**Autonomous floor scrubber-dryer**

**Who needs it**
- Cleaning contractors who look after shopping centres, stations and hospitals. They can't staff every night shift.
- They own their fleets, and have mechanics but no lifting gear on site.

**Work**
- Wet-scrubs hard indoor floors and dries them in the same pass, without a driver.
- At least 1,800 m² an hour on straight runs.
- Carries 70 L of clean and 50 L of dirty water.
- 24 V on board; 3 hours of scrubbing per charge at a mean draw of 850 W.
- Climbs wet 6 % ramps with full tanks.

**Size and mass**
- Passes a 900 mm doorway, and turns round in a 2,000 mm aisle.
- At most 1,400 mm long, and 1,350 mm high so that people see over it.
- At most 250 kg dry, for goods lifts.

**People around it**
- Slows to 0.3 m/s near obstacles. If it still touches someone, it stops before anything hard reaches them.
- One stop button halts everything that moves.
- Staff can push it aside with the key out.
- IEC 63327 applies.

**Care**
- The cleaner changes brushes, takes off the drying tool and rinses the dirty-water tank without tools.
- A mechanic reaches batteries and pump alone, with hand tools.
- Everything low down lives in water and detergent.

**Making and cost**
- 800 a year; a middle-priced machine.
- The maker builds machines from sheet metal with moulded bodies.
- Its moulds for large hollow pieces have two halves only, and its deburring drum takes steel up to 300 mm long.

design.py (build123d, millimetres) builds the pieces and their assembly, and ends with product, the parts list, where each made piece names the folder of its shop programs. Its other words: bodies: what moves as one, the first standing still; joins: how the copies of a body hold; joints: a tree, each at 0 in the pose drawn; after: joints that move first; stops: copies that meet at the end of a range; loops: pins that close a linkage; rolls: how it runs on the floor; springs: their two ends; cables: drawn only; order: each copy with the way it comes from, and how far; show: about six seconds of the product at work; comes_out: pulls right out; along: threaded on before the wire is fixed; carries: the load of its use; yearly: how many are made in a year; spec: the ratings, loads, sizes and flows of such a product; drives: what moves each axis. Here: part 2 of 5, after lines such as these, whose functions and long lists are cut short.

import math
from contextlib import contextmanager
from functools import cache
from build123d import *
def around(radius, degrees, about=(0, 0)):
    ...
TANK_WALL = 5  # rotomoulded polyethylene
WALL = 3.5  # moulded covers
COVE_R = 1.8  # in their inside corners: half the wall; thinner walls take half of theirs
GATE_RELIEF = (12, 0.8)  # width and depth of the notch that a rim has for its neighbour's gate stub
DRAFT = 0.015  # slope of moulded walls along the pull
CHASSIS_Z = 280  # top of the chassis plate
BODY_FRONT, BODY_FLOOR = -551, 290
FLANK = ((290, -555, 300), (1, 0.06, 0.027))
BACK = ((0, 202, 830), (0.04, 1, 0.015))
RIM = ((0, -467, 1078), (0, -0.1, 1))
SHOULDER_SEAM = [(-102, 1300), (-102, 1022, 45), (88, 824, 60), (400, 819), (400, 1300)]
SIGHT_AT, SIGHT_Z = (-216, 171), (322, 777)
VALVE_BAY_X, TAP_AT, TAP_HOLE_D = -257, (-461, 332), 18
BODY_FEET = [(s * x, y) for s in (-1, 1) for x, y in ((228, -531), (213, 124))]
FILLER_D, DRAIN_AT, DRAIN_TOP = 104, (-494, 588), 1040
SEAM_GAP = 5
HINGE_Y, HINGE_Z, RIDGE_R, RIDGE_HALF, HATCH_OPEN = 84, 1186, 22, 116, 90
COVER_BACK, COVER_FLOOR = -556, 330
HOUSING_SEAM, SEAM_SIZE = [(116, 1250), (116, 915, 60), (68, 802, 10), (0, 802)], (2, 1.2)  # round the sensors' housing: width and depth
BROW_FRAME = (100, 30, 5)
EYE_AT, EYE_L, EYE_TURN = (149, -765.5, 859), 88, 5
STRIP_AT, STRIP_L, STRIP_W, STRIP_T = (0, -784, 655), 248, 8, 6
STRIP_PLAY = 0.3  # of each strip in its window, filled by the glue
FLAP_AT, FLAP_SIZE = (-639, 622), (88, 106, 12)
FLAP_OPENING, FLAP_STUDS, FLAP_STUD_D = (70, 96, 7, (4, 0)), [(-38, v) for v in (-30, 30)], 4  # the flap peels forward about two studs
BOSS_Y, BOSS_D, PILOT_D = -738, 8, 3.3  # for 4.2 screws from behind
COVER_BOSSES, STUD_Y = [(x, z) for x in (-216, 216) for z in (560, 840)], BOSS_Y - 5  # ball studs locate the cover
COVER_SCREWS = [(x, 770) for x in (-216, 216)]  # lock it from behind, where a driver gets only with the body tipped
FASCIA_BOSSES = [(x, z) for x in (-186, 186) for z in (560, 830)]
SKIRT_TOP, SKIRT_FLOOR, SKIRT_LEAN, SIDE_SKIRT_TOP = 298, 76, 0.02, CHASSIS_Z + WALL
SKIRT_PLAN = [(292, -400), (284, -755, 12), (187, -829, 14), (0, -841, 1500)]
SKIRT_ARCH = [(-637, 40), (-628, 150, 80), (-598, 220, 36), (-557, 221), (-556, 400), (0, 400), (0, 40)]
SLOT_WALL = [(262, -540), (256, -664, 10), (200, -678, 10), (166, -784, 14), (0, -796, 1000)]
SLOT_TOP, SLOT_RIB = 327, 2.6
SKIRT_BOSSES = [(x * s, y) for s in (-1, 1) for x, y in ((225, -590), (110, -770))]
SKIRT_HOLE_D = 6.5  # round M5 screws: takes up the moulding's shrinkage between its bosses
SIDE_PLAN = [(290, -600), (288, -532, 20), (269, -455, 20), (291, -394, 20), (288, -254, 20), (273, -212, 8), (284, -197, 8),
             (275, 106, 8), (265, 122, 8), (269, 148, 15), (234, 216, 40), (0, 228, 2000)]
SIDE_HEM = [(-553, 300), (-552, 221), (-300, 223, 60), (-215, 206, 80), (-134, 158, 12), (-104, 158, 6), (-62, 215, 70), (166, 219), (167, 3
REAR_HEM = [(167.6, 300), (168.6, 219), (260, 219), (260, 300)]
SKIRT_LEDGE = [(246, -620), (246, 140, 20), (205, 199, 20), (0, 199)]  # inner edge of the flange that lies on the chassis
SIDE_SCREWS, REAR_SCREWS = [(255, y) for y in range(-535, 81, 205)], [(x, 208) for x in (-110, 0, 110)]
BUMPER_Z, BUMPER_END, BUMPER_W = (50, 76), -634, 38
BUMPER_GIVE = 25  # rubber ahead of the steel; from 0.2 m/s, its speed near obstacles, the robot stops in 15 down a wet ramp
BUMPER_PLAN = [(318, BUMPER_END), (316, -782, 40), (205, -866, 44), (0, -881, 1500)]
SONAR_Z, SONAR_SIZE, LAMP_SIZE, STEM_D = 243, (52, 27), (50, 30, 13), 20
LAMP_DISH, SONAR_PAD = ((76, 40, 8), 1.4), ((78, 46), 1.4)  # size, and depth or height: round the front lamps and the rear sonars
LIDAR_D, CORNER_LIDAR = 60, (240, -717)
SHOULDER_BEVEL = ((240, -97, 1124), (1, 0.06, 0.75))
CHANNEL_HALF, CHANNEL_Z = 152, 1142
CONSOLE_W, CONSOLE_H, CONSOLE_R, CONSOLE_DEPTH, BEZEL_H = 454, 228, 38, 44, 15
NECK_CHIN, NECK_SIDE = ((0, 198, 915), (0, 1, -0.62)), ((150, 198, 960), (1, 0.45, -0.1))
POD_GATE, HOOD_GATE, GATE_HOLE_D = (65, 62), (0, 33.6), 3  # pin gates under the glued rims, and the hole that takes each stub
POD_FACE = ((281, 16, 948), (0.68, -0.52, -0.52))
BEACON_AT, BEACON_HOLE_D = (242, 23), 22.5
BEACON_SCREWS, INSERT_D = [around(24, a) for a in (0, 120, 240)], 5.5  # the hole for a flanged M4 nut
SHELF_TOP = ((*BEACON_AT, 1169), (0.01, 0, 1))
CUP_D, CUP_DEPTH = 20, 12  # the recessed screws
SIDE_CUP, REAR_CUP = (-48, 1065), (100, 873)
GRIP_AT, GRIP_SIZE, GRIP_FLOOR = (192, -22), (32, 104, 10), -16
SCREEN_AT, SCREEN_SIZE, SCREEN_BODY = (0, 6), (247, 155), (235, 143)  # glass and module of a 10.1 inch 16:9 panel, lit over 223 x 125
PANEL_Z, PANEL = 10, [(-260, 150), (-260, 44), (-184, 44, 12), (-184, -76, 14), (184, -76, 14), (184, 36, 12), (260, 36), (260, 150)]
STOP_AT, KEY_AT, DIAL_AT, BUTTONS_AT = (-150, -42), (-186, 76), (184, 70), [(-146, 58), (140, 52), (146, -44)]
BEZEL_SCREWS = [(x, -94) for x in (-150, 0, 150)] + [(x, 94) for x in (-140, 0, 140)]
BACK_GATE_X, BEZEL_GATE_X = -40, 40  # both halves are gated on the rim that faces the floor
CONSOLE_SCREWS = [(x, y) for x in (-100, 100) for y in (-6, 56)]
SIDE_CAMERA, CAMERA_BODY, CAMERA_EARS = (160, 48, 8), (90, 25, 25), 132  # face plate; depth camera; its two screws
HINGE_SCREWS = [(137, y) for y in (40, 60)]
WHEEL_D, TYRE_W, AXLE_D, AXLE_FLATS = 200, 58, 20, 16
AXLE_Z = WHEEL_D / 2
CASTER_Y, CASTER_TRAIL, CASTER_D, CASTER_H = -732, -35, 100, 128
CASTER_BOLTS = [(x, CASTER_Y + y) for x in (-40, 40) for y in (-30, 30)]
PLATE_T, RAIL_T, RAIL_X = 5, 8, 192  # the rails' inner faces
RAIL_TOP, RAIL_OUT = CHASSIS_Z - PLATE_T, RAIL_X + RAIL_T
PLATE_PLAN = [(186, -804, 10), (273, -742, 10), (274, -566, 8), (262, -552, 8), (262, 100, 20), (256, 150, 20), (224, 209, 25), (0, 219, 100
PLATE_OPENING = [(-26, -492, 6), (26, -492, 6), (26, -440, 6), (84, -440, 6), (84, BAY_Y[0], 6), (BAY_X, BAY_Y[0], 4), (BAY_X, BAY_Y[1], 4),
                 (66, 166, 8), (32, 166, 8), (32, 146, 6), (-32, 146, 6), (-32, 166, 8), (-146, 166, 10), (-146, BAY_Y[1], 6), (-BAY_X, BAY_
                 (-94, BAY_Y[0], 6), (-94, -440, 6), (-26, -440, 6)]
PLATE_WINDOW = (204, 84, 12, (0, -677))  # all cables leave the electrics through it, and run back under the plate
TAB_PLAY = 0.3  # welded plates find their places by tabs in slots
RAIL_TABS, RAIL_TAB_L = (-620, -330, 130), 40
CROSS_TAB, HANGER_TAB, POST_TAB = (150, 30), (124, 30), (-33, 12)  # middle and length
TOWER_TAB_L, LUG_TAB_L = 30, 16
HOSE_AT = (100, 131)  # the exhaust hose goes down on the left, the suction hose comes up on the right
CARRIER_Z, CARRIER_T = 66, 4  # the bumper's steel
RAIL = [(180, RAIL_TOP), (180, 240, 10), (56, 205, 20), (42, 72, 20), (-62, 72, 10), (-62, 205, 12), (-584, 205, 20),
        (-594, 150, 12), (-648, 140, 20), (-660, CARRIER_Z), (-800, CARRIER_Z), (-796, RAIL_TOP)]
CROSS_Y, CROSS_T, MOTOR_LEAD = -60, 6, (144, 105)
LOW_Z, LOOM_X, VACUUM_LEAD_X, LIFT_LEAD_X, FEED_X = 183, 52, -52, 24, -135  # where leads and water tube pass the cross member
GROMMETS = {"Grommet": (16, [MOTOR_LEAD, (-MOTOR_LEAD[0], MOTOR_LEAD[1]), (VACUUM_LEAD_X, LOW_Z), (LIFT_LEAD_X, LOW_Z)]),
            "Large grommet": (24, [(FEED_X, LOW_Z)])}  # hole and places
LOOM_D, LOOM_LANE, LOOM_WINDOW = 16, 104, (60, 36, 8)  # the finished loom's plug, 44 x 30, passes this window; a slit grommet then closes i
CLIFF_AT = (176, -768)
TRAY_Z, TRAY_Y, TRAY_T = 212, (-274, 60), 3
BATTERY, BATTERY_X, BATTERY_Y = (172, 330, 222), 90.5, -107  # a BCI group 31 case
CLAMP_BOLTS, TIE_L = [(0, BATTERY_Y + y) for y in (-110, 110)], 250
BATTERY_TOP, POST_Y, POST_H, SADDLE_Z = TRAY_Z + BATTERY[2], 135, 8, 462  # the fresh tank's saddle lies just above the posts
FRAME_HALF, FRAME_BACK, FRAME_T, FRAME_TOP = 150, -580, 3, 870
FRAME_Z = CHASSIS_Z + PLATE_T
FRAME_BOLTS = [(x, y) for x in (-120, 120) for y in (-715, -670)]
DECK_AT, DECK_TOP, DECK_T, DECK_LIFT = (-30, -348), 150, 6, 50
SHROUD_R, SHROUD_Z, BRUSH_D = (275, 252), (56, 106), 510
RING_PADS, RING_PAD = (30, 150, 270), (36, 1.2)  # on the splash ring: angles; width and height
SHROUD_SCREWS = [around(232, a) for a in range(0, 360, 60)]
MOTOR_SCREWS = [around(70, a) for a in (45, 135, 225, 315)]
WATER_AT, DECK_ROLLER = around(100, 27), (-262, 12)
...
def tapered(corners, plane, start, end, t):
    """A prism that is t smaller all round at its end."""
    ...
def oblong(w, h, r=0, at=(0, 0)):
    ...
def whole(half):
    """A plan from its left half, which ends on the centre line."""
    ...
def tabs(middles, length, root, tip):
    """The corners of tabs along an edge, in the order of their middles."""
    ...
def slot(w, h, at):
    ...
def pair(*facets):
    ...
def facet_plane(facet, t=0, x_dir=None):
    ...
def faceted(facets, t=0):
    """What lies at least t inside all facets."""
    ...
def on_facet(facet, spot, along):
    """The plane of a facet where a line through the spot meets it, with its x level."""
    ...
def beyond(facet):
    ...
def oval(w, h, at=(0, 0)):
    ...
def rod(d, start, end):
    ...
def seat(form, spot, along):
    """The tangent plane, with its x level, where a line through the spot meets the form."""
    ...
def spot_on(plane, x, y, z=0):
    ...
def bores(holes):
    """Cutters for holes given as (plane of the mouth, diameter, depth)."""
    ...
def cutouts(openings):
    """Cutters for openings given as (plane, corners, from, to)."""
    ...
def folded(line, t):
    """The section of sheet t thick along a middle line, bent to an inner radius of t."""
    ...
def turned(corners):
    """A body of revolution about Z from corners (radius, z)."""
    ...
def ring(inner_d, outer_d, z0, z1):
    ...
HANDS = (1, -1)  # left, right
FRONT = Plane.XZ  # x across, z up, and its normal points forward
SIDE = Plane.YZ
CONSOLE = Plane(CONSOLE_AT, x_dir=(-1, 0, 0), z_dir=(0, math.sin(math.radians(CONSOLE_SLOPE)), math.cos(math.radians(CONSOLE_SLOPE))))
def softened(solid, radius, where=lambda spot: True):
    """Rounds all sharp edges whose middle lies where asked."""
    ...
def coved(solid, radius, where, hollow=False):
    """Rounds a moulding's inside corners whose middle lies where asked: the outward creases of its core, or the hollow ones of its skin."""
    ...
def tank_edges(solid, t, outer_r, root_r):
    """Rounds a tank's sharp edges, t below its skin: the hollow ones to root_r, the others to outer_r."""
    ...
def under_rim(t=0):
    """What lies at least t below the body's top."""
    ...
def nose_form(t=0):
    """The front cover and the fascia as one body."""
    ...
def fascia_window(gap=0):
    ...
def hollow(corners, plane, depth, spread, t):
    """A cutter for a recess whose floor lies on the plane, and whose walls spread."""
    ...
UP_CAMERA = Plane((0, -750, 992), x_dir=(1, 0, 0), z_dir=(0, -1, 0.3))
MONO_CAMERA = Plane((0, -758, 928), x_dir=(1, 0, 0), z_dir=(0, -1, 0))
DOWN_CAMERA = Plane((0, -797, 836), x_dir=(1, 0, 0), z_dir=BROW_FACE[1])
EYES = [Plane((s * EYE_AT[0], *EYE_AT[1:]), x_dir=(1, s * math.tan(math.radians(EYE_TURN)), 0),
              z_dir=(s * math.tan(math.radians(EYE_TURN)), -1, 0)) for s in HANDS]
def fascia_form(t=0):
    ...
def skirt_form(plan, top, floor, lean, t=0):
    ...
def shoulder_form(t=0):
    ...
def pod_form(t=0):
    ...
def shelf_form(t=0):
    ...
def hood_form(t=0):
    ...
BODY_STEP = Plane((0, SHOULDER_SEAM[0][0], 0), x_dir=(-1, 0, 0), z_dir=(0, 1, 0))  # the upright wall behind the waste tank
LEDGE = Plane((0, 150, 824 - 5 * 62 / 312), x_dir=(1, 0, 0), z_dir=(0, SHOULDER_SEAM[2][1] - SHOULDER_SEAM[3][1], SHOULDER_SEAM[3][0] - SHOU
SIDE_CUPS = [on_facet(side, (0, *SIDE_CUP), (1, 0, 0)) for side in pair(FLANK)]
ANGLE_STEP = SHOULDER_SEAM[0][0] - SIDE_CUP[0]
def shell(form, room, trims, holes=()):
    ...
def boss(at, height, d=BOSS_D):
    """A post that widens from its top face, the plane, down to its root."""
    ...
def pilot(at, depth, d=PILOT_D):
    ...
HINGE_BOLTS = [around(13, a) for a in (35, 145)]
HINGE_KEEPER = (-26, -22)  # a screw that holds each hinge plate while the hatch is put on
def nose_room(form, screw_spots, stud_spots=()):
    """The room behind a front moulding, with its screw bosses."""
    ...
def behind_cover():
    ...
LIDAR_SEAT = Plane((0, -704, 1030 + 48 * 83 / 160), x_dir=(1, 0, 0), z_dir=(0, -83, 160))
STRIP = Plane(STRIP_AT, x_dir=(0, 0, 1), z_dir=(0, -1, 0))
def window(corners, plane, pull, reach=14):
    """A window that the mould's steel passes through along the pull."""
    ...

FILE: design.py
@cache
def fascia_mould():
    outside = Solid.make_box(800, 440, 1100, Plane((-400, -945, 200))).cut(fascia_window(0.5))
    windows = [(oval(84, 20), UP_CAMERA), (oval(84, 20), DOWN_CAMERA), (oval(14, 14), MONO_CAMERA),
               (oval(STRIP_L, STRIP_W), STRIP), *((oval(EYE_L + 1, STRIP_W), eye) for eye in EYES)]
    housing, (width, depth) = whole(HOUSING_SEAM), SEAM_SIZE
    seam = prism(housing, FRONT, 500, 900).cut(prism(inset(housing, width), FRONT, 490, 910)).cut(nose_form().translate((0, depth, 0)))
    frame = Solid.extrude(Face(outline(oblong(*BROW_FRAME), DOWN_CAMERA)).translate((0, depth, 0)), (0, -10, 0))
    seam, frame = coved(seam, depth / 2, lambda p: -800 < p.Y < COVER_BACK and p.Z < 1100), frame.fillet(depth / 2, frame.faces().sort_by(Axis.Y)[-1].edges())
    kept = lambda p: p.Y < COVER_BACK and abs(p.X) < 240 and p.Z > 400
    form = coved(fascia_form(), COVE_R, lambda p: kept(p) and abs(p.X) < 210, hollow=True)
    room = coved(fascia_form(WALL), COVE_R, lambda p: kept(p) and not 890 < p.Z < 905)
    return form.cut(seam, frame), nose_room(room, FASCIA_BOSSES), [behind_cover(), outside, *(window(c, at, (0, -1, 0)) for c, at in windows)]


def fascia_holes():
    return [(spot_on(LIDAR_SEAT, x, 0), d, 6) for x, d in ((-20, 3.4), (0, 9), (20, 3.4))] + [(spot_on(LIDAR_SEAT, *HOOD_GATE), GATE_HOLE_D, 6)]


def make_fascia():
    return shell(*fascia_mould(), fascia_holes())


def hood_mould():
    above_floor = lambda p: p.Z > 1045
    forms = coved(hood_form(), 1.3, above_floor, hollow=True), softened(hood_form(2.5), 1.3, above_floor)
    form, room = (solid.moved(LIDAR_SEAT.location.inverse()) for solid in forms)
    return form, room, [beyond(((0, 0, 0), (0, 0, -1)))]


def make_lidar_hood():
    return shell(*hood_mould())


@cache
def front_skirt_form(t=0):
    return skirt_form(SKIRT_PLAN, SKIRT_TOP, SKIRT_FLOOR - 10 - t, SKIRT_LEAN, t)


@cache
def rear_skirt_form(t=0):
    return skirt_form(SIDE_PLAN, SIDE_SKIRT_TOP, 150 - t, SKIRT_LEAN, t)


def skirt_seats(form, spots):
    return [seat(form, (s * x, y, z), (s * u, v, 0)) for s in HANDS for x, y, z, u, v in spots]


FRONT_SONARS = skirt_seats(front_skirt_form(), [(289, -645, SONAR_Z, 1, 0), (258, -776, SONAR_Z, 3, -4), (94, -836, SONAR_Z, 0, -1)])
FRONT_LAMPS = skirt_seats(front_skirt_form(), [(235, -797, 170, 3, -4)])
SIDE_SONARS = skirt_seats(rear_skirt_form(), [(290, -304, SONAR_Z + 4, 1, 0), (281, -15, SONAR_Z + 4, 1, 0)])
SIDE_LAMPS = skirt_seats(rear_skirt_form(), [(278, 65, SONAR_Z + 4, 1, 0)])
REAR_SONARS = skirt_seats(rear_skirt_form(), [(170, 220, SONAR_Z + 8, 0, 1)])


def front_skirt_skin():
    size, depth = LAMP_DISH
    dishes = [tapered(oblong(*size), at, -depth, depth, -6).cut(tapered(inset(oblong(*LAMP_SIZE), -3), at, -2 * depth, 2 * depth, 6)) for at in FRONT_LAMPS]
    return front_skirt_form().cut(*dishes)


def front_skirt_mould():
    slot_wall = whole(SLOT_WALL)
    rib = tapered(slot_wall, Plane.XY, SKIRT_TOP - 1, SLOT_TOP, 0.3)
    rib = rib.cut(tapered(inset(slot_wall, SLOT_RIB), Plane.XY, SKIRT_TOP - 2, SLOT_TOP + 1, -0.3))
    tops = [Plane((x, y, CHASSIS_Z), z_dir=(0, 0, -1)) for x, y in SKIRT_BOSSES]
    room = coved(front_skirt_form(WALL).cut(*(boss(top, 17, 11) for top in tops)), COVE_R, lambda p: p.Z > CHASSIS_Z + 1)
    form = coved(front_skirt_skin().fuse(rib), COVE_R / 2, lambda p: abs(p.Z - SKIRT_TOP) < 0.1, hollow=True)
    below = beyond(((0, 0, SKIRT_FLOOR), (0, 0, -1)))
    frame_gap = prism(oblong(2 * FRAME_HALF + 36, 400, 10, (0, BOSS_Y + 190)), Plane.XY, 280, SKIRT_TOP + 4)
    lidars = [rod(LIDAR_D + 2, (s * CORNER_LIDAR[0], CORNER_LIDAR[1], 285), (s * CORNER_LIDAR[0], CORNER_LIDAR[1], SKIRT_TOP + 4)) for s in HANDS]
    screws = [pilot(top, 21, SKIRT_HOLE_D) for top in tops]
    return form, room, [below, prism(SKIRT_ARCH, SIDE, -400, 400), frame_gap, *lidars, *screws]


def stem_holes(seats):
    return [(at, STEM_D, 6) for at in seats]


def make_front_skirt():
    return shell(*front_skirt_mould(), stem_holes(FRONT_SONARS + FRONT_LAMPS))


def skirt_mould(hem, x0, x1, screws):
    outside = Solid.make_box(900, 1100, 220, Plane((-450, -700, 70))).cut(prism(hem, SIDE, x0, x1))
    opening = prism(whole(SKIRT_LEDGE), Plane.XY, 270, SIDE_SKIRT_TOP + 3)
    room = coved(rear_skirt_form(WALL), COVE_R, lambda p: p.Z > CHASSIS_Z - 1)
    return rear_skirt_form(), room, [outside, opening, *(rod(INSERT_D, (x, y, 275), (x, y, SIDE_SKIRT_TOP + 3)) for x, y in screws)]


def side_skirt_mould():
    return skirt_mould(SIDE_HEM, 0, 350, SIDE_SCREWS)


def side_skirt_holes():
    return stem_holes(SIDE_SONARS[:2] + SIDE_LAMPS[:1])


def make_left_skirt():
    return shell(*side_skirt_mould(), side_skirt_holes())


def make_right_skirt():
    with BuildPart() as part:
        mirror(make_left_skirt(), Plane.YZ)
    return part.part


def rear_skirt_mould():
    size, height = SONAR_PAD
    form, room, trims = skirt_mould(REAR_HEM, -350, 350, REAR_SCREWS)
    pads = [tapered(oval(*size), at, -1, height, 6).cut(tapered(inset(oval(*SONAR_SIZE), -0.3), at, -2, height + 1, -0.8)) for at in REAR_SONARS]
    return form.fuse(*pads), room, trims


def make_rear_skirt():
    return shell(*rear_skirt_mould(), stem_holes(REAR_SONARS))


DESK = CONSOLE.offset(-CONSOLE_DEPTH)
CHANNEL = Plane((0, -97, CHANNEL_Z), x_dir=(1, 0, 0), z_dir=(0, DRAFT, 1))
CHIN_CAMERA = on_facet(NECK_CHIN, (0, 220, 950), (0, 1, 0))

REAR_CUPS = [on_facet(back, (s * REAR_CUP[0], 0, REAR_CUP[1]), (0, 1, 0)) for s, back in zip(HANDS, pair(BACK))]
POD_CAMERAS = [Plane(face[0], x_dir=(0, 1, -1), z_dir=face[1]) for face in pair(POD_FACE)]
HINGE_SEATS = [spot_on(CHANNEL, s * x, y + 97) for s in HANDS for x, y in HINGE_SCREWS]


def camera_window(at, way, reach=7, draft=0.6):
    """Narrows along the way that its steel points; the camera's plate covers it."""
    corners = oblong(CAMERA_BODY[0] + 10, CAMERA_BODY[1] + 10, 4)
    return Solid.make_loft([outline(inset(corners, k * draft), at).translate(Vector(way) * (k * reach)) for k in (-1, 1)], True)


def camera_holes(at):
    return [(spot_on(at, s * CAMERA_EARS / 2, 0), INSERT_D, 6) for s in HANDS]


def shoulder_mould():
    outside = Solid.make_box(800, 700, 700, Plane((-400, -320, 590))).cut(prism(inset(SHOULDER_SEAM, SEAM_GAP), SIDE, -390, 390))
    plug = camera_window(CHIN_CAMERA, (0, -1, 0))  # part of the cavity, so that its flash points inward
    kept = lambda p: p.Z > 800 and p.Y > -120
    form, room = coved(shoulder_form(), COVE_R, kept, hollow=True), coved(shoulder_form(WALL), COVE_R, kept)
    return form.cut(plug), room.cut(plug), [outside]


def shoulder_holes():
    leads = [(on_facet(side, (0, 30, 962), (1, 0, 0)), 12, 6) for side in pair(FLANK)] + [(on_facet(SHOULDER_BEVEL, (0, BEACON_AT[1], 1150), (1, 0, 0)), 8, 6)]
    return [*((at, CUP_D, 6) for at in SIDE_CUPS + REAR_CUPS), *((at, 5.5, 6) for at in HINGE_SEATS), *camera_holes(CHIN_CAMERA),
            *((spot_on(DESK, *p), 5.5, 6) for p in CONSOLE_SCREWS), (DESK, 25, 6), *leads,
            *((spot_on(at, s * POD_GATE[0], POD_GATE[1]), GATE_HOLE_D, 6) for s, at in zip(HANDS, POD_SEATS))]


def make_shoulder_housing():
    return shell(*shoulder_mould(), shoulder_holes())


POD_SEATS = [on_facet(side, (0, *POD_FACE[0][1:]), (1, 0, 0)) for side in pair(FLANK)]
POD_CAMERA = Plane(POD_SEATS[0].location.inverse() * POD_CAMERAS[0].location)


def pod_mould():
    form, room = (pod_form(t).moved(POD_SEATS[0].location.inverse()) for t in (0, 3))
    return form, room, [beyond(((0, 0, 0), (0, 0, -1))), camera_window(POD_CAMERA, (0, 0, 1))]


def make_left_pod():
    return shell(*pod_mould(), camera_holes(POD_CAMERA))


def make_right_pod():
    with BuildPart() as part:
        mirror(make_left_pod(), Plane.YZ)
    return part.part


BEACON = Plane(SHELF_TOP[0], x_dir=(0, 1, 0), z_dir=SHELF_TOP[1])


def shelf_mould():
    return shelf_form(), coved(shelf_form(3), 1.5, lambda p: p.X > 180), [faceted([SHOULDER_BEVEL])]


def shelf_holes():
    return [(BEACON, BEACON_HOLE_D, 5), *((spot_on(BEACON, *p), INSERT_D, 5) for p in BEACON_SCREWS)]


def make_beacon_shelf():
    return shell(*shelf_mould(), shelf_holes())


def console_form(t=0):
    tray = tapered(inset(oblong(CONSOLE_W, CONSOLE_H, CONSOLE_R), t - 2), Plane.XY, 10, t - CONSOLE_DEPTH, 10)
    tray = tray.fillet(9 - t, tray.faces().sort_by(Axis.Z)[0].edges())
    grips = [tapered(inset(oblong(*GRIP_SIZE, (s * GRIP_AT[0], GRIP_AT[1])), -t), Plane.XY, GRIP_FLOOR + t, -CONSOLE_DEPTH - 2, -3) for s in HANDS]
    return tray.cut(*grips)


def gate_relief(x):
    width, depth = GATE_RELIEF
    return prism(oblong(width, 10, at=(x, -CONSOLE_H / 2)), Plane.XY, -depth, depth)


def console_mould():
    tops = [Plane((x, y, 0)) for x, y in BEZEL_SCREWS]
    room = coved(console_form(3), 1.5, lambda p: p.Z < 0).cut(*(boss(top, CONSOLE_DEPTH, 8).cut(pilot(top, CONSOLE_DEPTH - 6)) for top in tops))
    form = coved(console_form(), 1.5, lambda p: p.Z < 0, hollow=True)
    holes = [(p, 5.5, -CONSOLE_DEPTH) for p in CONSOLE_SCREWS] + [((0, 0), 25, -CONSOLE_DEPTH)] + [((s * GRIP_AT[0], GRIP_AT[1]), 12.3, GRIP_FLOOR) for s in HANDS]
    return form, room, [beyond(((0, 0, 0), (0, 0, 1))), gate_relief(BEZEL_GATE_X), *(rod(d, (*p, z - 3), (*p, z + 6)) for p, d, z in holes)]


def make_console_back():
    return shell(*console_mould())


def bezel_form(t=0):
    lid = tapered(inset(oblong(CONSOLE_W, CONSOLE_H, CONSOLE_R), t), Plane.XY, -2, BEZEL_H - t, 4)
    lid = lid.fillet(7 - t, lid.faces().sort_by(Axis.Z)[-1].edges())
    wells = [Solid.make_cone(4.6 + t, 5 + t, BEZEL_H, Plane((x, y, 2.5 - t))) for x, y in BEZEL_SCREWS]
    return lid.cut(tapered(inset(PANEL, -t), Plane.XY, PANEL_Z - t, BEZEL_H + 1, -4)).cut(*wells)


def bezel_mould():
    holes = [(p, 22.3, PANEL_Z) for p in (STOP_AT, KEY_AT, DIAL_AT, *BUTTONS_AT)] + [(p, 4.5, 2.5) for p in BEZEL_SCREWS]
    screen = prism(oblong(SCREEN_BODY[0] + 1, SCREEN_BODY[1] + 1, 2, SCREEN_AT), Plane.XY, 0, PANEL_Z + 2)
    form, room = coved(bezel_form(), 1.3, lambda p: p.Z > 5, hollow=True), coved(bezel_form(2.5), 1.3, lambda p: p.Z > 1)
    return form, room, [beyond(((0, 0, 0), (0, 0, -1))), gate_relief(BACK_GATE_X), screen, *(rod(d, (*p, -1), (*p, z + 1)) for p, d, z in holes)]


def make_console_bezel():
    return shell(*bezel_mould())


# ---------------------------------------------------------------- Chassis
def plate(corners, plane, t, holes=(), windows=()):
    """A flat piece t thick on the plane. Holes are (u, v, diameter); threads are drawn at their major diameter."""
    with BuildPart() as part:
        with BuildSketch(plane):
            add(Face(outline(corners)))
            for corners in windows:
                add(Face(outline(corners)), mode=Mode.SUBTRACT)
            for u, v, d in holes:
                with Locations((u, v)):
                    Circle(d / 2, mode=Mode.SUBTRACT)
        extrude(amount=t)
    return part.part


def holes_at(spots, d):
    return [(*spot, d) for spot in spots]


def both_sides(spots):
    return [(s * x, *rest) for s in HANDS for x, *rest in spots]


LIDAR_SCREWS = both_sides([(CORNER_LIDAR[0], CORNER_LIDAR[1] + y) for y in (-20, 20)])
WATER_UNITS = {"Strainer": (FEED_X, -385, 38), "Pump": (140, -440, 38), "Solenoid valve": (140, -335, 24)}  # x, y, and how far ahead and behind its ports lie
WATER_SCREWS = [(x + s * 28, y) for x, y, _ in WATER_UNITS.values() for s in HANDS]


def port(name, end, z):
    x, y, reach = WATER_UNITS[name]
    return x, y + end * reach, z


def make_chassis_plate():
    tapped = holes_at(SKIRT_BOSSES + WATER_SCREWS, 5)
    clear = [*holes_at(both_sides(PEDESTAL_BOLTS), 6.6), *holes_at(FRAME_BOLTS + both_sides([LOCK_AT]), 9), *holes_at(both_sides(SIDE_SCREWS) + REAR_SCREWS, 4.5), *holes_at(LIDAR_SCREWS, 3.4)]
    ways = [*holes_at(both_sides([CORNER_LIDAR]), 12), (*WATER_UNITS["Strainer"][:2], 40), port("Strainer", 1, GROMMETS["Large grommet"][0]),
            (*HOSE_AT, 50), *holes_at(FRESH_DRAINS, 30)]
    slots = [*(slot(RAIL_T, RAIL_TAB_L, at) for at in both_sides([(RAIL_X + RAIL_T / 2, y) for y in RAIL_TABS])),
             *(slot(RAIL_T, POST_TAB[1], (0, y)) for y in (DECK_ACTUATOR_Y + POST_TAB[0], SQUEEGEE_ACTUATOR_Y - POST_TAB[0]))]
    return plate(whole(PLATE_PLAN), Plane.XY.offset(RAIL_TOP), PLATE_T, tapped + clear + ways, [PLATE_OPENING, oblong(*PLATE_WINDOW), *slots])


def make_rail():
    screw_tips = [(LINK_ROOT[0], LINK_ROOT[1] + rise, 10) for rise in (0, LINK_GAP)]
    driver_holes = [(ARM_PIVOT[0], ARM_PIVOT[1] + 45, 22), (DECK_ACTUATOR_Y, ACTUATOR_TOP - ACTUATOR_L, 20)]
    notch = oblong(2 * CROSS_T, CROSS_TAB[1] + TAB_PLAY, at=(CROSS_Y, CROSS_TAB[0]))
    with BuildPart() as part:
        add(plate(RAIL + tabs(RAIL_TABS, RAIL_TAB_L, RAIL_TOP, CHASSIS_Z), SIDE, RAIL_T, driver_holes + screw_tips, [oblong(90, 80, 20, (-725, 205)), notch]))
        with BuildSketch(SIDE):
            with Locations((0, AXLE_Z)):
                Circle(AXLE_D / 2 + 0.15)
                Rectangle(AXLE_FLATS + 0.3, 2 * AXLE_D, mode=Mode.INTERSECT)
        extrude(amount=RAIL_T, mode=Mode.SUBTRACT)
    return part.part


def make_cross_member():
    top = TRAY_Z - TRAY_T
    side = [(RAIL_X, top - 118), *((x, z) for z, x in tabs(CROSS_TAB[:1], CROSS_TAB[1], RAIL_X, RAIL_OUT)), (RAIL_X, top), (0, top)]
    slots = [slot(LINK_T, HANGER_TAB[1], at) for at in both_sides([(ARM_HALF + BUSH_GAP + LINK_T / 2, HANGER_TAB[0])])]
    return plate(whole(side), FRONT.offset(-CROSS_Y - CROSS_T), CROSS_T, [hole for d, spots in GROMMETS.values() for hole in holes_at(spots, d)],
                 [*slots, oblong(*LOOM_WINDOW, (LOOM_LANE, LOW_Z))])


def make_caster_plate():
    return plate(oblong(2 * RAIL_X, 110, at=(0, CASTER_Y)), Plane.XY.offset(CASTER_H), RAIL_T, holes_at(CASTER_BOLTS, 8))


def make_bumper_carrier():
    outer = whole(BUMPER_PLAN)
    inner = [(-240, BUMPER_END - BUMPER_GIVE), (-140, -690, 20), (-110, -828, 30), (110, -828, 30), (140, -690, 20), (240, BUMPER_END - BUMPER_GIVE)]
    return plate(inset(outer, BUMPER_GIVE) + inner, Plane.XY.offset(CARRIER_Z - CARRIER_T), CARRIER_T, holes_at(both_sides([CLIFF_AT]), 12.5))


def make_link_block():
    y, z = LINK_ROOT
    return plate(oblong(32, LINK_GAP + 32, 6, (y, z + LINK_GAP / 2)), SIDE, BLOCK_T, [(y, z, 8), (y, z + LINK_GAP, 8)])


def make_arm_hanger():
    y, z = ARM_PIVOT
    tab = [(v, u) for u, v in tabs(HANGER_TAB[:1], HANGER_TAB[1], CROSS_Y + CROSS_T, CROSS_Y)]
    return plate([(CROSS_Y + CROSS_T, z + 50), (y + 17, z + 17, 16), (y + 17, z - 17, 16), (CROSS_Y + CROSS_T, z - 17), *tab], SIDE, LINK_T, [(y, z, 12)])


def make_actuator_post():
    h = ACTUATOR_TOP - CHASSIS_Z
    return plate([(-42, 0), *tabs(POST_TAB[:1], POST_TAB[1], 0, -PLATE_T), (-24, 0), (-24, h - 9, 4), (9, h - 9, 8), (9, h + 18, 12), (-42, h + 18, 20)],
                 SIDE.offset(-RAIL_T / 2), RAIL_T, [(0, h, 8.2)])


def make_battery_tray():
    x, z = RAIL_X - TRAY_T / 2, TRAY_Z - TRAY_T / 2
    with BuildPart() as part:
        add(prism(folded([(-x, RAIL_TOP - 12), (-x, z), (x, z), (x, RAIL_TOP - 12)], TRAY_T), FRONT, -TRAY_Y[1], -TRAY_Y[0]))
        with Locations(*[(*spot, TRAY_Z) for spot in CLAMP_BOLTS]):
            Hole(4.5)
    return part.part


def make_battery_clamp():
    """A channel: its web holds the batteries down, and the fresh tank's saddle settles on its edges."""
    z = BATTERY_TOP + TRAY_T / 2
    with BuildPart() as part:
        add(prism(folded([(-32, SADDLE_Z - 1), (-32, z), (32, z), (32, SADDLE_Z - 1)], TRAY_T), FRONT, -BATTERY_Y - 125, 125 - BATTERY_Y))
        with Locations(*[(*spot, BATTERY_TOP + TRAY_T) for spot in CLAMP_BOLTS]):
            Hole(4.5)
    return part.part


def make_cradle_plate():
    holes = [*holes_at(BODY_FEET, 14), *holes_at(FRESH_BOLTS, INSERT_FLANGE[0] + 2), *holes_at(FRESH_DRAINS, 36), *holes_at(both_sides([LOCK_AT]), 9)]
    notches = [slot(2 * SPAR_T, SPAR_TAB_L, at) for at in both_sides([(SPAR_X, y) for y in SPAR_TABS])]
    return plate(whole(CRADLE_PLAN), Plane.XY.offset(CRADLE_Z), CRADLE_T, holes, notches)


def make_left_spar():
    """Stiffens the cradle, and steps inward behind the batteries to its hinge and damper."""
    beside, behind = SPAR_X + SPAR_T / 2, LEAF_X + SPAR_T / 2
    holes = [(TILT_AT, 12), (STRUT_TOP, WELD_BOSS[0] + 0.2), (TILT_STOP, WELD_BOSS[0] + 0.2)]
    with BuildPart() as part:
        add(prism(folded([(beside, -500), (beside, JOGGLE_Y[0]), (behind, JOGGLE_Y[1]), (behind, 220)], SPAR_T), Plane.XY, CHASSIS_Z, 600))
        add(prism(SPAR + tabs(SPAR_TABS, SPAR_TAB_L, BODY_FLOOR, CRADLE_Z), SIDE, LEAF_X - 5, SPAR_X + 10), mode=Mode.INTERSECT)
        add([rod(d, (LEAF_X - 1, *spot), (PEDESTAL_X, *spot)) for spot, d in holes], mode=Mode.SUBTRACT)
    return part.part


def make_right_spar():
    with BuildPart() as part:
        mirror(make_left_spar(), Plane.YZ)
    return part.part


def pedestal_holes():
    return [(Plane((BLOCK_T / 2, y, CHASSIS_Z), z_dir=(0, 0, -1)), 6, 14) for _, y in PEDESTAL_BOLTS]


def pedestal_blank():
    return plate(PEDESTAL, SIDE, BLOCK_T, [(*TILT_AT, 8), (*STRUT_FOOT, WELD_BOSS[0] + 0.2)])


def make_pedestal():
    """Carries the body's hinge, the damper's foot and the stop."""
    with BuildPart() as part:
        add(pedestal_blank())
        add(bores(pedestal_holes()), mode=Mode.SUBTRACT)
        add([rod(5, at.origin, at.offset(-depth - 2).origin) for at, _, depth in pedestal_holes()], mode=Mode.SUBTRACT)
    return part.part


WEB = Plane((0, FRAME_BACK - FRAME_T, 0), x_dir=(1, 0, 0), z_dir=(0, -1, 0))  # the face that carries the electrics


SERVICE = Plane((SERVICE_X, FLAP_AT[0] + FLAP_OPENING[3][0], FLAP_AT[1]), x_dir=(0, 1, 0), z_dir=(1, 0, 0))  # the service panel's inner face
FRAME_SIDE = -FRAME_HALF - FRAME_T / 2
SERVICE_SCREWS = [Plane((FRAME_SIDE, SERVICE.origin.Y + u, z), z_dir=(-1, 0, 0)) for u in (-36, 36) for z in (SERVICE_Z[0] - 14, SERVICE_Z[1] + 14)]


def unit_seat(name):
    return spot_on(SERVICE if name in SERVICE_UNITS else WEB, *ALL_UNITS[name][0])


def unit_screws(name, at=None):
    return [spot_on(at or unit_seat(name), s * (ALL_UNITS[name][1][0] / 2 + 6), 0) for s in HANDS]


FRAME_NUTS = [at for name in UNITS for at in unit_screws(name)] + SERVICE_SCREWS
SERVICE_NUTS = [at for name in SERVICE_UNITS for at in unit_screws(name)]


def make_frame_foot():
    return plate(oblong(2 * FRAME_HALF + 24, 176, 8, (0, FRAME_BACK - 76)), Plane.XY.offset(CHASSIS_Z), PLATE_T, holes_at(FRAME_BOLTS, 9), [oblong(*PLATE_WINDOW)])


def make_front_frame():
    back, front = FRAME_BACK - FRAME_T / 2, BOSS_Y + FRAME_T / 2
    line = [(-232, front), (-FRAME_HALF, front), (-FRAME_HALF, back), (FRAME_HALF, back), (FRAME_HALF, front), (232, front)]
    holes = [*holes_at(MAST_SCREWS, 4.5), *holes_at([(BOARD_AT[0] + x, BOARD_AT[1] + z) for x, z in BOARD_HOLES], 3)]
    with BuildPart() as part:
        add(prism(folded(line, FRAME_T), Plane.XY, FRAME_Z, FRAME_TOP))
        add(prism(oblong(600, 280, at=(0, 380)), FRONT, -BOSS_Y - 2 * FRAME_T - 5, 760), mode=Mode.SUBTRACT)  # the flanges end above the lidars
        add(bores([(spot_on(WEB, x, z), d, 5) for x, z, d in holes]), mode=Mode.SUBTRACT)
        add(bores([(at, CLINCH_D, 5) for at in FRAME_NUTS]), mode=Mode.SUBTRACT)
        add(bores([(Plane((x, BOSS_Y, z), z_dir=(0, -1, 0)), d, 5) for x, z, d in holes_at(COVER_BOSSES, 12) + holes_at(FASCIA_BOSSES + COVER_SCREWS, 4.8)]), mode=Mode.SUBTRACT)
        add([prism(oblong(70, 70, 20, (-660, z)), SIDE, start, 160) for z, start in ((370, -160), (630, 0))], mode=Mode.SUBTRACT)
        add(prism(oblong(*SERVICE_WINDOW), SIDE, -160, 0), mode=Mode.SUBTRACT)
    return part.part


def make_service_panel():
    face, foot, (low, high) = SERVICE_X - SERVICE_T / 2, FRAME_SIDE - SERVICE_T / 2, SERVICE_Z
    line = [(foot, low - SERVICE_FOOT), (foot, low), (face, low), (face, high), (foot, high), (foot, high + SERVICE_FOOT)]
    holes = [*((at, CLINCH_D, 4) for at in SERVICE_NUTS), *((at.offset(SERVICE_T), 4.5, 4) for at in SERVICE_SCREWS),
             *((spot_on(unit_seat("Breaker block"), *p), 11, 4) for p in BREAKER_BUTTONS), (unit_seat("Master switch"), SWITCH_NECK_D + 1, 4)]
    with BuildPart() as part:
        add(prism(folded(line, SERVICE_T), FRONT, -SERVICE.origin.Y - SERVICE_HALF, SERVICE_HALF - SERVICE.origin.Y))
        add(bores(holes), mode=Mode.SUBTRACT)
        add(prism(inset(oblong(*INLET_MOUTH), -0.5), unit_seat("Charging inlet"), 2, -4), mode=Mode.SUBTRACT)
    return part.part


def meet(a, b):
    """Where two planes across the robot meet, as (y, z)."""
    spot = a.intersect(b).intersect(Plane.YZ)
    return spot.Y, spot.Z


CAMERA_BACKS = [at.offset(-WALL - 1 - CAMERA_BODY[2]) for at in (DOWN_CAMERA, MONO_CAMERA, UP_CAMERA)]
MAST_T, MAST_HALF, MAST_RIB_X = 2, 45, 40


def camera_screws():
    return [spot_on(at, s * x, 0) for at, x in zip(CAMERA_BACKS, (22.5, 12, 22.5)) for s in HANDS]


def mast_line():
    down, mono, up = (at.offset(-MAST_T / 2) for at in CAMERA_BACKS)
    root, floor = WEB.offset(MAST_T / 2), Plane.XY.offset(815)
    return [(root.origin.Y, FRAME_TOP), meet(root, floor), meet(floor, down), meet(down, Plane.XY.offset(870)), meet(mono, Plane.XY.offset(900)),
            meet(mono, up), meet(up, Plane.XY.offset(1000))]


def make_camera_mast():
    with BuildPart() as part:
        add(prism(folded(mast_line(), MAST_T), SIDE, -MAST_HALF, MAST_HALF))
        add(bores([(at, 3.4, 4) for at in camera_screws()] + [(spot_on(WEB.offset(MAST_T), *p), CLINCH_D, 4) for p in MAST_SCREWS]), mode=Mode.SUBTRACT)
    return part.part


def make_mast_rib():
    """Lies in the mast's bends and ties its top to its foot."""
    line = mast_line()
    inside = folded(line, MAST_T)[len(line):]
    (top_y, top_z), (foot_y, foot_z) = inside[0], inside[-1]
    return plate([*inside, (foot_y - 14, foot_z, 6), (top_y + 14, top_z, 6)], SIDE, MAST_T, windows=[[(-630, 838, 10), (-712, 838, 10), (-712, 945, 10)]])


UPPER_SOCKET = Plane((108, HOOP_BACK - HOOP_T / 2, 930), x_dir=(0, 0, 1), z_dir=(0, -1, 0))  # the loom's other end


def socket_screws():
    return unit_screws("Loom socket", UPPER_SOCKET)


def make_console_bracket():
    lift = RIVET_NUT_HEAD + HOOP_T / 2
    foot, back, step = LEDGE.offset(lift), Plane.XZ.offset(-HOOP_BACK), BODY_STEP.offset(lift)
    desk, top = DESK.offset(-WALL - HOOP_T / 2), CHANNEL.offset(-WALL - HOOP_T / 2)
    line = [meet(foot, Plane.XZ.offset(-136)), meet(foot, back), meet(back, desk), meet(desk, top), meet(top, step), (step.origin.Y, BRACKET_BOLT_Z - 14)]
    bolts = [spot_on(at, x, v, lift + 2) for at, v in ((LEDGE, 0), (BODY_STEP, BRACKET_BOLT_Z)) for x in HOOP_BOLTS]
    with BuildPart() as part:
        add(prism(folded(line, HOOP_T), SIDE, -HOOP_HALF, HOOP_HALF))
        add(bores([*((at, 6.6, 8) for at in bolts), *((at, 5, 20) for at in REAR_CUPS), *((at, 4, 6) for at in socket_screws()), (spot_on(DESK, 0, 5), 32, 11),
                   *((spot_on(DESK, x, 18), 26, 11) for x in HOOP_BOLTS),  # a driver reaches the bolts through these
                   *((at, 5, 11) for at in HINGE_SEATS + [spot_on(DESK, *p) for p in CONSOLE_SCREWS])]), mode=Mode.SUBTRACT)
        add(prism(oblong(150, 130, 20, (0, 945)), FRONT, -HOOP_BACK - 4, 4 - HOOP_BACK), mode=Mode.SUBTRACT)
    return part.part


def make_shoulder_angle():
    y, x = ANGLE_STEP + RIVET_NUT_HEAD + HOOP_T / 2, lambda y: -CUP_DEPTH - HOOP_T / 2 - 0.2 - FLANK[1][1] * y
    with BuildPart() as part:
        add(prism(folded([(-ANGLE_REACH - 12, y), (x(y), y), (x(14), 14)], HOOP_T), Plane.XY, -14, 14))
        add(bores([(Plane((-ANGLE_REACH, y + 2, 0), z_dir=(0, 1, 0)), 6.6, 6), (Plane((0, 0, 0), z_dir=(1, FLANK[1][1], 0)), 5, 20)]), mode=Mode.SUBTRACT)
    return part.part


def make_console_plate():
    """Lies in the console's back, and takes the operator's push from the grips to the bracket."""
    return plate(oblong(328, 130, 8, (0, 10)), Plane.XY, TRAY_T, [*holes_at(CONSOLE_SCREWS, 5.5), (0, 0, 34)])


def make_hinge_plate():
    """Fills the end of the hatch's ridge, so that its edges take the hinge's torque."""
    r = RIDGE_R - WALL - 0.3
    return plate([(-34, -32, 3), (r, -32, 3), (r, r, r - 0.1), (-r, r, r - 0.1), (-r, -10), (-34, -10.4, 3)], SIDE.offset(-PLATE_T / 2), PLATE_T,
                 [*holes_at(HINGE_BOLTS, 5), (*HINGE_KEEPER, 4)])


def make_screw_cup():
    r = CUP_D / 2 - 0.1
    with BuildPart() as part:
        add(turned([(2.75, -CUP_DEPTH), (r - 0.4, -CUP_DEPTH), (r, 0), (r + 2.5, 0), (r + 2.5, 1.2), (r - 1.8, 1.2), (r - 2.3, 2 - CUP_DEPTH), (2.75, 2 - CUP_DEPTH)]))
    return part.part


# ---------------------------------------------------------------- Brush deck
DECK = Plane.XY.shift_origin((*DECK_AT, 0))

def make_deck_plate():
    with BuildPart() as part:
        with BuildSketch(Plane.XY.offset(DECK_TOP - DECK_T)):
            Circle(SHROUD_R[1] - 6)
            with Locations((DECK_ROLLER[0] + 20, DECK_ROLLER[1])):
                SlotOverall(76, 36)
            Circle(35.2, mode=Mode.SUBTRACT)
            for spots, d in ((SHROUD_SCREWS, 4.8), (MOTOR_SCREWS, 9), ([DECK_ROLLER], 6), ([WATER_AT], 12.5)):
                with Locations(*spots):
                    Circle(d / 2, mode=Mode.SUBTRACT)
            for x, y, w, h in both_sides([(TOWER_X - BLOCK_T / 2, LINK_TIP[0], BLOCK_T, TOWER_TAB_L), (LUG_X + LUG_T / 2, DECK_ACTUATOR_Y, LUG_T, LUG_TAB_L)]):
                add(Face(outline(slot(w, h, (x - DECK_AT[0], y - DECK_AT[1])))), mode=Mode.SUBTRACT)
        extrude(amount=DECK_T)
    return part.part


def make_shroud():
    r, lip, top = SHROUD_R[1], SHROUD_Z[1] - WALL, DECK_TOP - DECK_T
    with BuildPart() as part:
        add(turned([(r + 8, lip - 3), (r + 7.9, lip), (r, lip, 0.8), (r - 1, top, 7), (214, top), (214, top - WALL), (r - 1 - WALL, top - WALL, 3.5), (r - WALL, lip - 3)]))
        for spot in SHROUD_SCREWS:
            add(boss(Plane((*spot, top - 14), z_dir=(0, 0, -1)), 12))
            add(pilot(Plane((*spot, top - 14), z_dir=(0, 0, -1)), 15), mode=Mode.SUBTRACT)
    return part.part


def make_splash_ring():
    """Hangs on the shroud's lip, and rides up on the floor as the bristles wear."""
    (r0, r1), (z0, z1) = SHROUD_R, SHROUD_Z
    with BuildPart() as part:
        add(turned([(r0, z0), (r0 - 1, z1, 6), (r1 + 2.1, z1), (r1 + 2, z1 - WALL), (r0 - 1 - WALL, z1 - WALL, 2.5), (r0 - WALL, z0)]))
        pad = turned([(r0 - 2, z0), (r0 + RING_PAD[1], z0), (r0 + RING_PAD[1] - 0.8, z1 - 8, 1), (r0 - 2, z1 - 8)]) & tapered(oblong(40, RING_PAD[0], at=(r0, 0)), Plane.XY, z0, z1, 1)
        add([pad.rotate(Axis.Z, angle) for angle in RING_PADS])
    return part.part


def make_deck_tower():
    y, z = LINK_TIP
    return plate([(y - 24, DECK_TOP), *tabs([y], TOWER_TAB_L, DECK_TOP, DECK_TOP - DECK_T), (y + 34, DECK_TOP), (y + 14, z + LINK_GAP + 14, 12), (y - 14, z + LINK_GAP + 14, 12)],
                 SIDE, BLOCK_T, [(y, z, 8), (y, z + LINK_GAP, 8)])


def lug(height, tab):
    return plate([(-16, -height), *tabs([0], LUG_TAB_L, -height, -height - tab), (16, -height), (11, 11, 10), (-11, 11, 10)], SIDE, LUG_T, windows=[oval(8.3, FLOAT + 8.1, (0, -FLOAT / 2))])


def make_deck_lug():
    return lug(ACTUATOR_TOP - ACTUATOR_L - DECK_TOP, DECK_T)


def make_deck_link():
    return plate(oval(LINK_L + 28, 28, (LINK_L / 2, 0)), SIDE, LINK_T, [(0, 0, 12), (LINK_L, 0, 12)])


def make_link_tube():
    with BuildPart() as part:
        add(ring(18, 22, -LINK_X, LINK_X))
    return part.part


HUB_PROFILE = [(SHAFT_D / 2, 0), (HUB_D / 2 - 1, 0), (HUB_D / 2, 1), (HUB_D / 2, 13), (HUB_D / 2 - 1, 14), (24, 14), (24, 37), (23, 38), (SHAFT_D / 2 + 0.5, 38), (SHAFT_D / 2, 37.5)]
LUGS, KEYWAY_TO = [around(LUG_R, a) for a in (0, 120, 240)], SHAFT_D / 2 + 2.8


def make_brush_hub():
    with BuildPart() as part:
        add(turned(HUB_PROFILE))
        with Locations((KEYWAY_TO / 2, 0, 0)):  # DIN 6885 keyway
            Box(KEYWAY_TO, KEY_W, 100, mode=Mode.SUBTRACT)
        with Locations(*[(*spot, 14) for spot in LUGS]):
            Hole(4)
    return part.part


def make_wall_roller():
    r = ROLLER_D / 2
    with BuildPart() as part:
        add(turned([(5.1, 0), (9, 0), (8.8, 8), (r - 14, 8, 4), (r - 9, 21, 1), (r - 4.4, 21, 1), (r - 4, 3), (r, 3), (r - 0.5, 25, 5), (r - 12, 25, 4), (r - 17, 11.6, 2), (5.1, 11.6)]))
    return part.part


# ---------------------------------------------------------------- Squeegee
def make_squeegee_arm():
    x, z = ARM_HALF - ARM_T / 2, ARM_Z + ARM_T / 2
    with BuildPart() as part:
        add(prism(folded([(-x, 128), (-x, z), (x, z), (x, 128)], ARM_T), FRONT, -SQUEEGEE_ACTUATOR_Y - 20, 16 - ARM_PIVOT[0]))
        add(prism([(-60, 140), (-60, 104), (ARM_PIVOT[0] - 8, 128), (10, 128), (150, 100), (150, 140)], SIDE, -60, 60), mode=Mode.SUBTRACT)
        add([rod(d, (-60, *spot), (60, *spot)) for spot, d in ((ARM_PIVOT, 8.2), ((SPRING_Y, SPRING_Z + 4), 5.5))], mode=Mode.SUBTRACT)
        add([prism(slot(LUG_T, LUG_TAB_L, at), Plane.XY, ARM_Z - 1, ARM_Z + ARM_T + 1) for at in both_sides([(LUG_X + LUG_T / 2, SQUEEGEE_ACTUATOR_Y)])], mode=Mode.SUBTRACT)
        with Locations((0, 0, ARM_Z + ARM_T), (0, STOP_R, ARM_Z + ARM_T)):
            Hole(4.1)
    return part.part


def make_arm_lug():
    return lug(ACTUATOR_TOP - ACTUATOR_L - SQUEEGEE_LIFT - ARM_Z - ARM_T, ARM_T)


def make_squeegee_yoke():
    x, y = KNOB_AT
    half = [(26, -22, 20), (60, SPRING_Y - 16, 10), (SPRING_X + 14, SPRING_Y - 14, 12), (SPRING_X + 14, SPRING_Y + 14, 12), (62, SPRING_Y + 22, 16), (62, 130, 40),
            (x + 24, y - 30, 30), (x + 24, YOKE_HEEL, 10), (x - 30, YOKE_HEEL, 10), (40, 190, 20), (0, 190)]
    holes = [(0, 0, 12), *holes_at(both_sides([(SPRING_X, SPRING_Y)]), 5), *holes_at(both_sides([PITCH_AT]), 6)]
    release = [oval(9, 49, (s * x, y + 20)) for s in HANDS]  # open to the rear: about 150 N at a snagged tip pulls the beam out from under its knobs
    with BuildPart() as part:
        add(plate(whole(half), Plane.XY.offset(YOKE_Z), YOKE_T, holes, release))
        with BuildSketch(Plane.XY.offset(YOKE_Z)):  # the ends of this slot stop the swing
            SlotArc(Edge.make_circle(STOP_R, start_angle=90 - SWING + 0.14, end_angle=90 + SWING - 0.14), 10.4)
        extrude(amount=YOKE_T, mode=Mode.SUBTRACT)
    return part.part


def arc_y(arc, x, out=0):
    return arc[1] + math.sqrt((arc[0] + out) ** 2 - x ** 2)


STUB = Plane((*STUB_AT, BEAM_Z), x_dir=(1, 0, 0), z_dir=(0, *around(1, 90 - STUB_LEAN)))


def make_squeegee_beam():
    tip, lean = BEAM_HALF + 4, math.radians(STUB_LEAN)
    shift = BEAM_T * math.tan(lean)
    with BuildPart() as part:
        with BuildSketch(Plane.XY.offset(BEAM_Z)):
            with BuildLine():
                ThreePointArc(*[(x, arc_y(FRONT_ARC, x, -7)) for x in (-tip, 0, tip)])
                for s in HANDS:
                    Line((s * tip, arc_y(FRONT_ARC, tip, -7)), (s * tip, arc_y(REAR_ARC, tip, 8)))
                    ThreePointArc(*[(s * x, arc_y(REAR_ARC, x, 8)) for x in (tip, 320, 256)])
                    Polyline((s * 256, arc_y(REAR_ARC, 256, 8)), (s * 256, 276), (s * 205, 276), (s * 160, 288), (0, 288))
            beam = make_face()
            fillet([v for v in beam.vertices() if abs(v.X) > tip - 1 or abs(v.X) > 250 and v.Y > 270], BEAM_CORNER_R)
            add(Face(outline(oval(STUB_D + 0.2, round(STUB_D / math.cos(lean) + shift + 0.25, 1), (STUB_AT[0], STUB_AT[1] + shift / 2)))), mode=Mode.SUBTRACT)
            for spots, d in ((both_sides([KNOB_AT]), 8), (both_sides([ROLLER_AT]), 6)):
                with Locations(*spots):
                    Circle(d / 2, mode=Mode.SUBTRACT)
        extrude(amount=BEAM_T)
    return part.part


# A curved strip: its arc, its inner face's distance outside that arc, thickness, bottom, top, hole
STRIPS = {"Rear rib": (REAR_ARC, -RIB_T, RIB_T, RIB_Z, BEAM_Z, 5), "Rear blade": (REAR_ARC, 0, BLADE_T, 0, BEAM_Z - 1, 5.5), "Rear strap": (REAR_ARC, BLADE_T, 2, *STRAP_Z, 5.5),
          "Front rib": (FRONT_ARC, 0, RIB_T, RIB_Z, BEAM_Z, 5), "Front blade": (FRONT_ARC, -BLADE_T, BLADE_T, 0, BEAM_Z - 1, 5.5), "Front strap": (FRONT_ARC, -BLADE_T - 2, 2, *STRAP_Z, 5.5)}
NOTCHES, NOTCH = (-270, -165, -55, 55, 165, 270), (6, 12)  # let water and air in under the front blade


def arc_angle(arc, x):
    return math.degrees(math.asin(x / arc[0]))


def arc_seat(arc, x, out, z):
    """A plane on the arc that faces away from its centre."""
    angle = 90 - arc_angle(arc, x)
    return Plane((*around(arc[0] + out, angle, (0, arc[1])), z), x_dir=(*around(1, angle + 90), 0), z_dir=(*around(1, angle), 0))


def strip(name):
    arc, out, t, z0, z1, hole = STRIPS[name]
    sweep_angle = 2 * arc_angle(arc, BEAM_HALF)
    start = Plane((0, arc[1], 0), x_dir=(*around(1, 90 - sweep_angle / 2), 0), z_dir=(*around(1, -sweep_angle / 2), 0))
    with BuildPart() as part:
        add(Solid.revolve(Face(outline(oblong(t, z1 - z0, at=(arc[0] + out + t / 2, (z0 + z1) / 2)), start)), sweep_angle, Axis((0, arc[1], 0), (0, 0, 1))))
        add(bores([(arc_seat(arc, x, out + t, STRAP_SCREW_Z), hole, t + 2) for x in STRAP_SCREWS]), mode=Mode.SUBTRACT)
        if name == "Front blade":
            add([prism(oblong(NOTCH[0], 2 * NOTCH[1]), arc_seat(arc, x, out, 0), -2, t + 2) for x in NOTCHES], mode=Mode.SUBTRACT)
    return part.part


def make_rear_rib():
    return strip("Rear rib")


def make_rear_blade():
    return strip("Rear blade")


def make_rear_strap():
    return strip("Rear strap")


def make_front_rib():
    return strip("Front rib")


def make_front_blade():
    return strip("Front blade")


def make_front_strap():
    return strip("Front strap")


def make_hose_stub():
    with BuildPart() as part:
        add(ring(STUB_D - 3, STUB_D, -STUB_D, STUB_L))  # takes a 38 mm vacuum hose
        split(bisect_by=Plane.XY.rotated((STUB_LEAN, 0, 0)))
    return part.part


def make_wheel_fork():
    x, z, (y, axle) = 15 - FORK_T / 2, BEAM_Z - FORK_T / 2, (TRAIL_AT[1], TRAIL_Z)
    with BuildPart() as part:
        add(prism(folded([(-x, 18), (-x, z), (x, z), (x, 18)], FORK_T), FRONT, -y - 14, -244))
        add(prism([(246, 62), (274, 62), (274, 50), (y + 14, 50, 9), (y + 10, axle - 15, 9), (y - 8, axle - 15, 9), (246, 46)], SIDE, -20, 20), mode=Mode.INTERSECT)
        add(prism(oval(6.6, 6.6 + TRAIL_SET[1] - TRAIL_SET[0], (y, axle + sum(TRAIL_SET) / 2)), SIDE, -20, 20), mode=Mode.SUBTRACT)
    return part.part


# ---------------------------------------------------------------- Tanks
@cache
def fresh_form(t=0):
    saddle = prism(inset(whole(FRESH_SECTION), t), FRONT, t - FRESH_Y[1], 600)
    bevel = FRESH_Y[1] + FRESH_TOP - FRESH_BEVEL
    profile = [(FRESH_Y[0], 200), (LEG_END[0], 200), LEG_END, (200, LEG_END[1]), (200, bevel - 200), (bevel - 800, 800), (FRESH_STEP[0], 800), FRESH_STEP,
               (-700, FRESH_STEP[1]), (-700, FRESH_NOSE_Z), (FRESH_Y[0], FRESH_NOSE_Z)]
    plan = [(-300, FRESH_Y[0]), *FRESH_NOSE, (300, 300), (-300, 300)]
    tank = saddle & prism(inset(profile, t), SIDE, -400, 400) & prism(inset(plan, t), Plane.XY, 0, 900)
    return tank_edges(tank.clean().solid(), t, 7, 4)


FRESH_FRONT = Plane((0, FRESH_Y[0], 0), x_dir=(1, 0, 0), z_dir=(0, -1, 0))
OUTLET, FRESH_FLOAT = spot_on(FRESH_FRONT, -213, TAP_AT[1]), spot_on(FRESH_FRONT, 213, 402)
BALANCE = [spot_on(FRESH_FRONT, x, 364) for x in (-213, 213)]  # a hose joins the saddle's two legs
GAUGE_PORT, VENT = Plane((-210, LEG_END[0], SIGHT_Z[0]), z_dir=(0, 1, 0)), Plane((16, 60, FRESH_TOP))
FILL_PORT = Plane((0, FRESH_Y[1], FILL_Z), x_dir=(0, 0, 1), z_dir=(0, 1, 0))
FRESH_INSERTS, DRAIN_PLUGS = ([Plane((x, y, BODY_FLOOR), z_dir=(0, 0, -1)) for x, y in spots] for spots in (FRESH_BOLTS, FRESH_DRAINS))


def fresh_holes():
    return [*((at, INSERT_HOLE, 8) for at in FRESH_INSERTS), *((at, BOSS_HOLE, 8) for at in (OUTLET, FRESH_FLOAT, *DRAIN_PLUGS)),
            *((at, 12, 8) for at in (*BALANCE, GAUGE_PORT, VENT)), (FILL_PORT, FILL_HOLE, 8)]


def make_fresh_tank():
    with BuildPart() as part:
        add(fresh_form())
        add(fresh_form(TANK_WALL), mode=Mode.SUBTRACT)
        add(bores(fresh_holes()), mode=Mode.SUBTRACT)
    return part.part


def fluted_plan():
    corners = []
    for n, (a, b) in enumerate(zip(WASTE_PLAN, WASTE_PLAN[1:] + WASTE_PLAN[:1])):
        wall = Plane((*a[:2], 0), x_dir=(b[0] - a[0], b[1] - a[1], 0), z_dir=(0, 0, 1))
        corners.append(a)
        for middle, root in FLUTES.get(n, []):
            for u, v, r in ((-root / 2 - FLUTE_FLANK, 0, 12), (-root / 2, FLUTE_DEPTH, 6), (root / 2, FLUTE_DEPTH, 6), (root / 2 + FLUTE_FLANK, 0, 12)):
                corners.append((*tuple(wall.from_local_coords((middle + u, v, 0)))[:2], r))
    return corners


@cache
def waste_form(t=0):
    tub = prism(inset(fluted_plan(), t), Plane.XY, WASTE_FLOOR + t, 1190)
    flange = prism(inset(WASTE_PLAN, t - FLANGE_W), Plane.XY, 1000, 1200).cut(under_rim(-t))
    roots = Plane((0, 0, WASTE_FLOOR + FLUTE_DEPTH), x_dir=(-1, 0, 0), z_dir=(0, 0, -1))
    beads = [hollow(oblong(*bead), roots, FLUTE_DEPTH + 2, FLUTE_FLANK / FLUTE_DEPTH, t) for bead in FLOOR_BEADS]
    return tank_edges((tub.fuse(flange) & under_rim(t - FLANGE_H)).solid().cut(*beads).solid(), t, 7, 2)


WASTE_RIM = facet_plane(RIM, -FLANGE_H, (1, 0, 0)).shift_origin(facet_plane(RIM, -FLANGE_H).intersect(Axis((0, WASTE_MOUTH[3][1], 0), (0, 0, 1))))
WASTE_BACK = Plane((0, WASTE_PLAN[0][1], 0), x_dir=(-1, 0, 0), z_dir=(0, 1, 0))
VACUUM, INLET, WASTE_FLOAT = spot_on(WASTE_BACK, 0, VACUUM_Z, -FLUTE_DEPTH), spot_on(WASTE_BACK, -INLET_X, VACUUM_Z), spot_on(WASTE_BACK, -140, WASTE_FULL - LEVEL_CRANK)
DRAIN_PORT = Plane((*WASTE_DRAIN, WASTE_FLOOR), x_dir=(1, 0, 0), z_dir=(0, 0, -1))
WASTE_INSERTS = [*(spot_on(VACUUM, *p) for p in VACUUM_STUDS), *(spot_on(WASTE_BACK, *p) for p in WASTE_PEGS)]


def waste_holes():
    return [*((at, INSERT_HOLE, 9) for at in WASTE_INSERTS), *((at, PIPE_HOLE, 9) for at in (VACUUM, INLET)), (WASTE_FLOAT, 12.5, 9), (DRAIN_PORT, 32, 9)]


def waste_openings():
    return [(WASTE_RIM, oblong(*WASTE_MOUTH[:3]), 2, -9)]


def make_waste_tank():
    with BuildPart() as part:
        add(waste_form())
        add(waste_form(WASTE_WALL), mode=Mode.SUBTRACT)
        add([*cutouts(waste_openings()), *bores(waste_holes())], mode=Mode.SUBTRACT)
    return part.part


GASKET_T, GASKET_SQUEEZE = 12, 4  # the hatch's sealing rib sinks in by a third


def make_hatch_gasket():
    mouth = oblong(*WASTE_MOUTH[:3])
    with BuildPart() as part:
        add(tapered(inset(mouth, -15), Plane.XY, 0, GASKET_T, 1))
        add(prism(inset(mouth, -2.5), Plane.XY, -WASTE_WALL - 3, 0))  # the skirt, squeezed by a third in the tank's mouth
        add(tapered(inset(mouth, 5), Plane.XY, -WASTE_WALL - 4, GASKET_T + 1, -0.5), mode=Mode.SUBTRACT)
    return part.part


def make_filler_neck():
    r = FILLER_D / 2 - 6
    with BuildPart() as part:
        add(turned([(r + 6, 0), (r + 6, 2.5), (r - 2.5, 2.5), (r - 3, -27.5), (22.5, -27.5), (22.2, -55), (24.8, -55), (25.1, -30), (r - 0.5, -30), (r - 0.1, 0)]))
    return part.part


def make_filler_cap():
    r = FILLER_D / 2 - 8.5
    with BuildPart() as part:
        add(turned([(0, -20), (r - 0.3, -20), (r + 0.4, 2.5), (r + 3.5, 2.5), (r + 3.5, 4.5), (r - 2.4, 4.5), (r - 2.8, -17.5), (0, -17.5)]))
        add(tapered(oblong(2 * r - 3, 15, 1), Plane.XY, -18, 3, 0.4))  # the grip
        add(tapered(oblong(2 * r - 6, 10, 2), Plane.XY, -21, 0.5, 0.5), mode=Mode.SUBTRACT)
        with Locations((0, 25, -17)):  # breather
            Hole(1)
    return part.part


def make_light_strip():
    return plate(oval(STRIP_L - 1, STRIP_W - STRIP_PLAY), Plane.XY.offset(-STRIP_T / 2), STRIP_T)


def make_eye_strip():
    return plate(oval(EYE_L, STRIP_W - STRIP_PLAY), Plane.XY.offset(-STRIP_T / 2), STRIP_T)
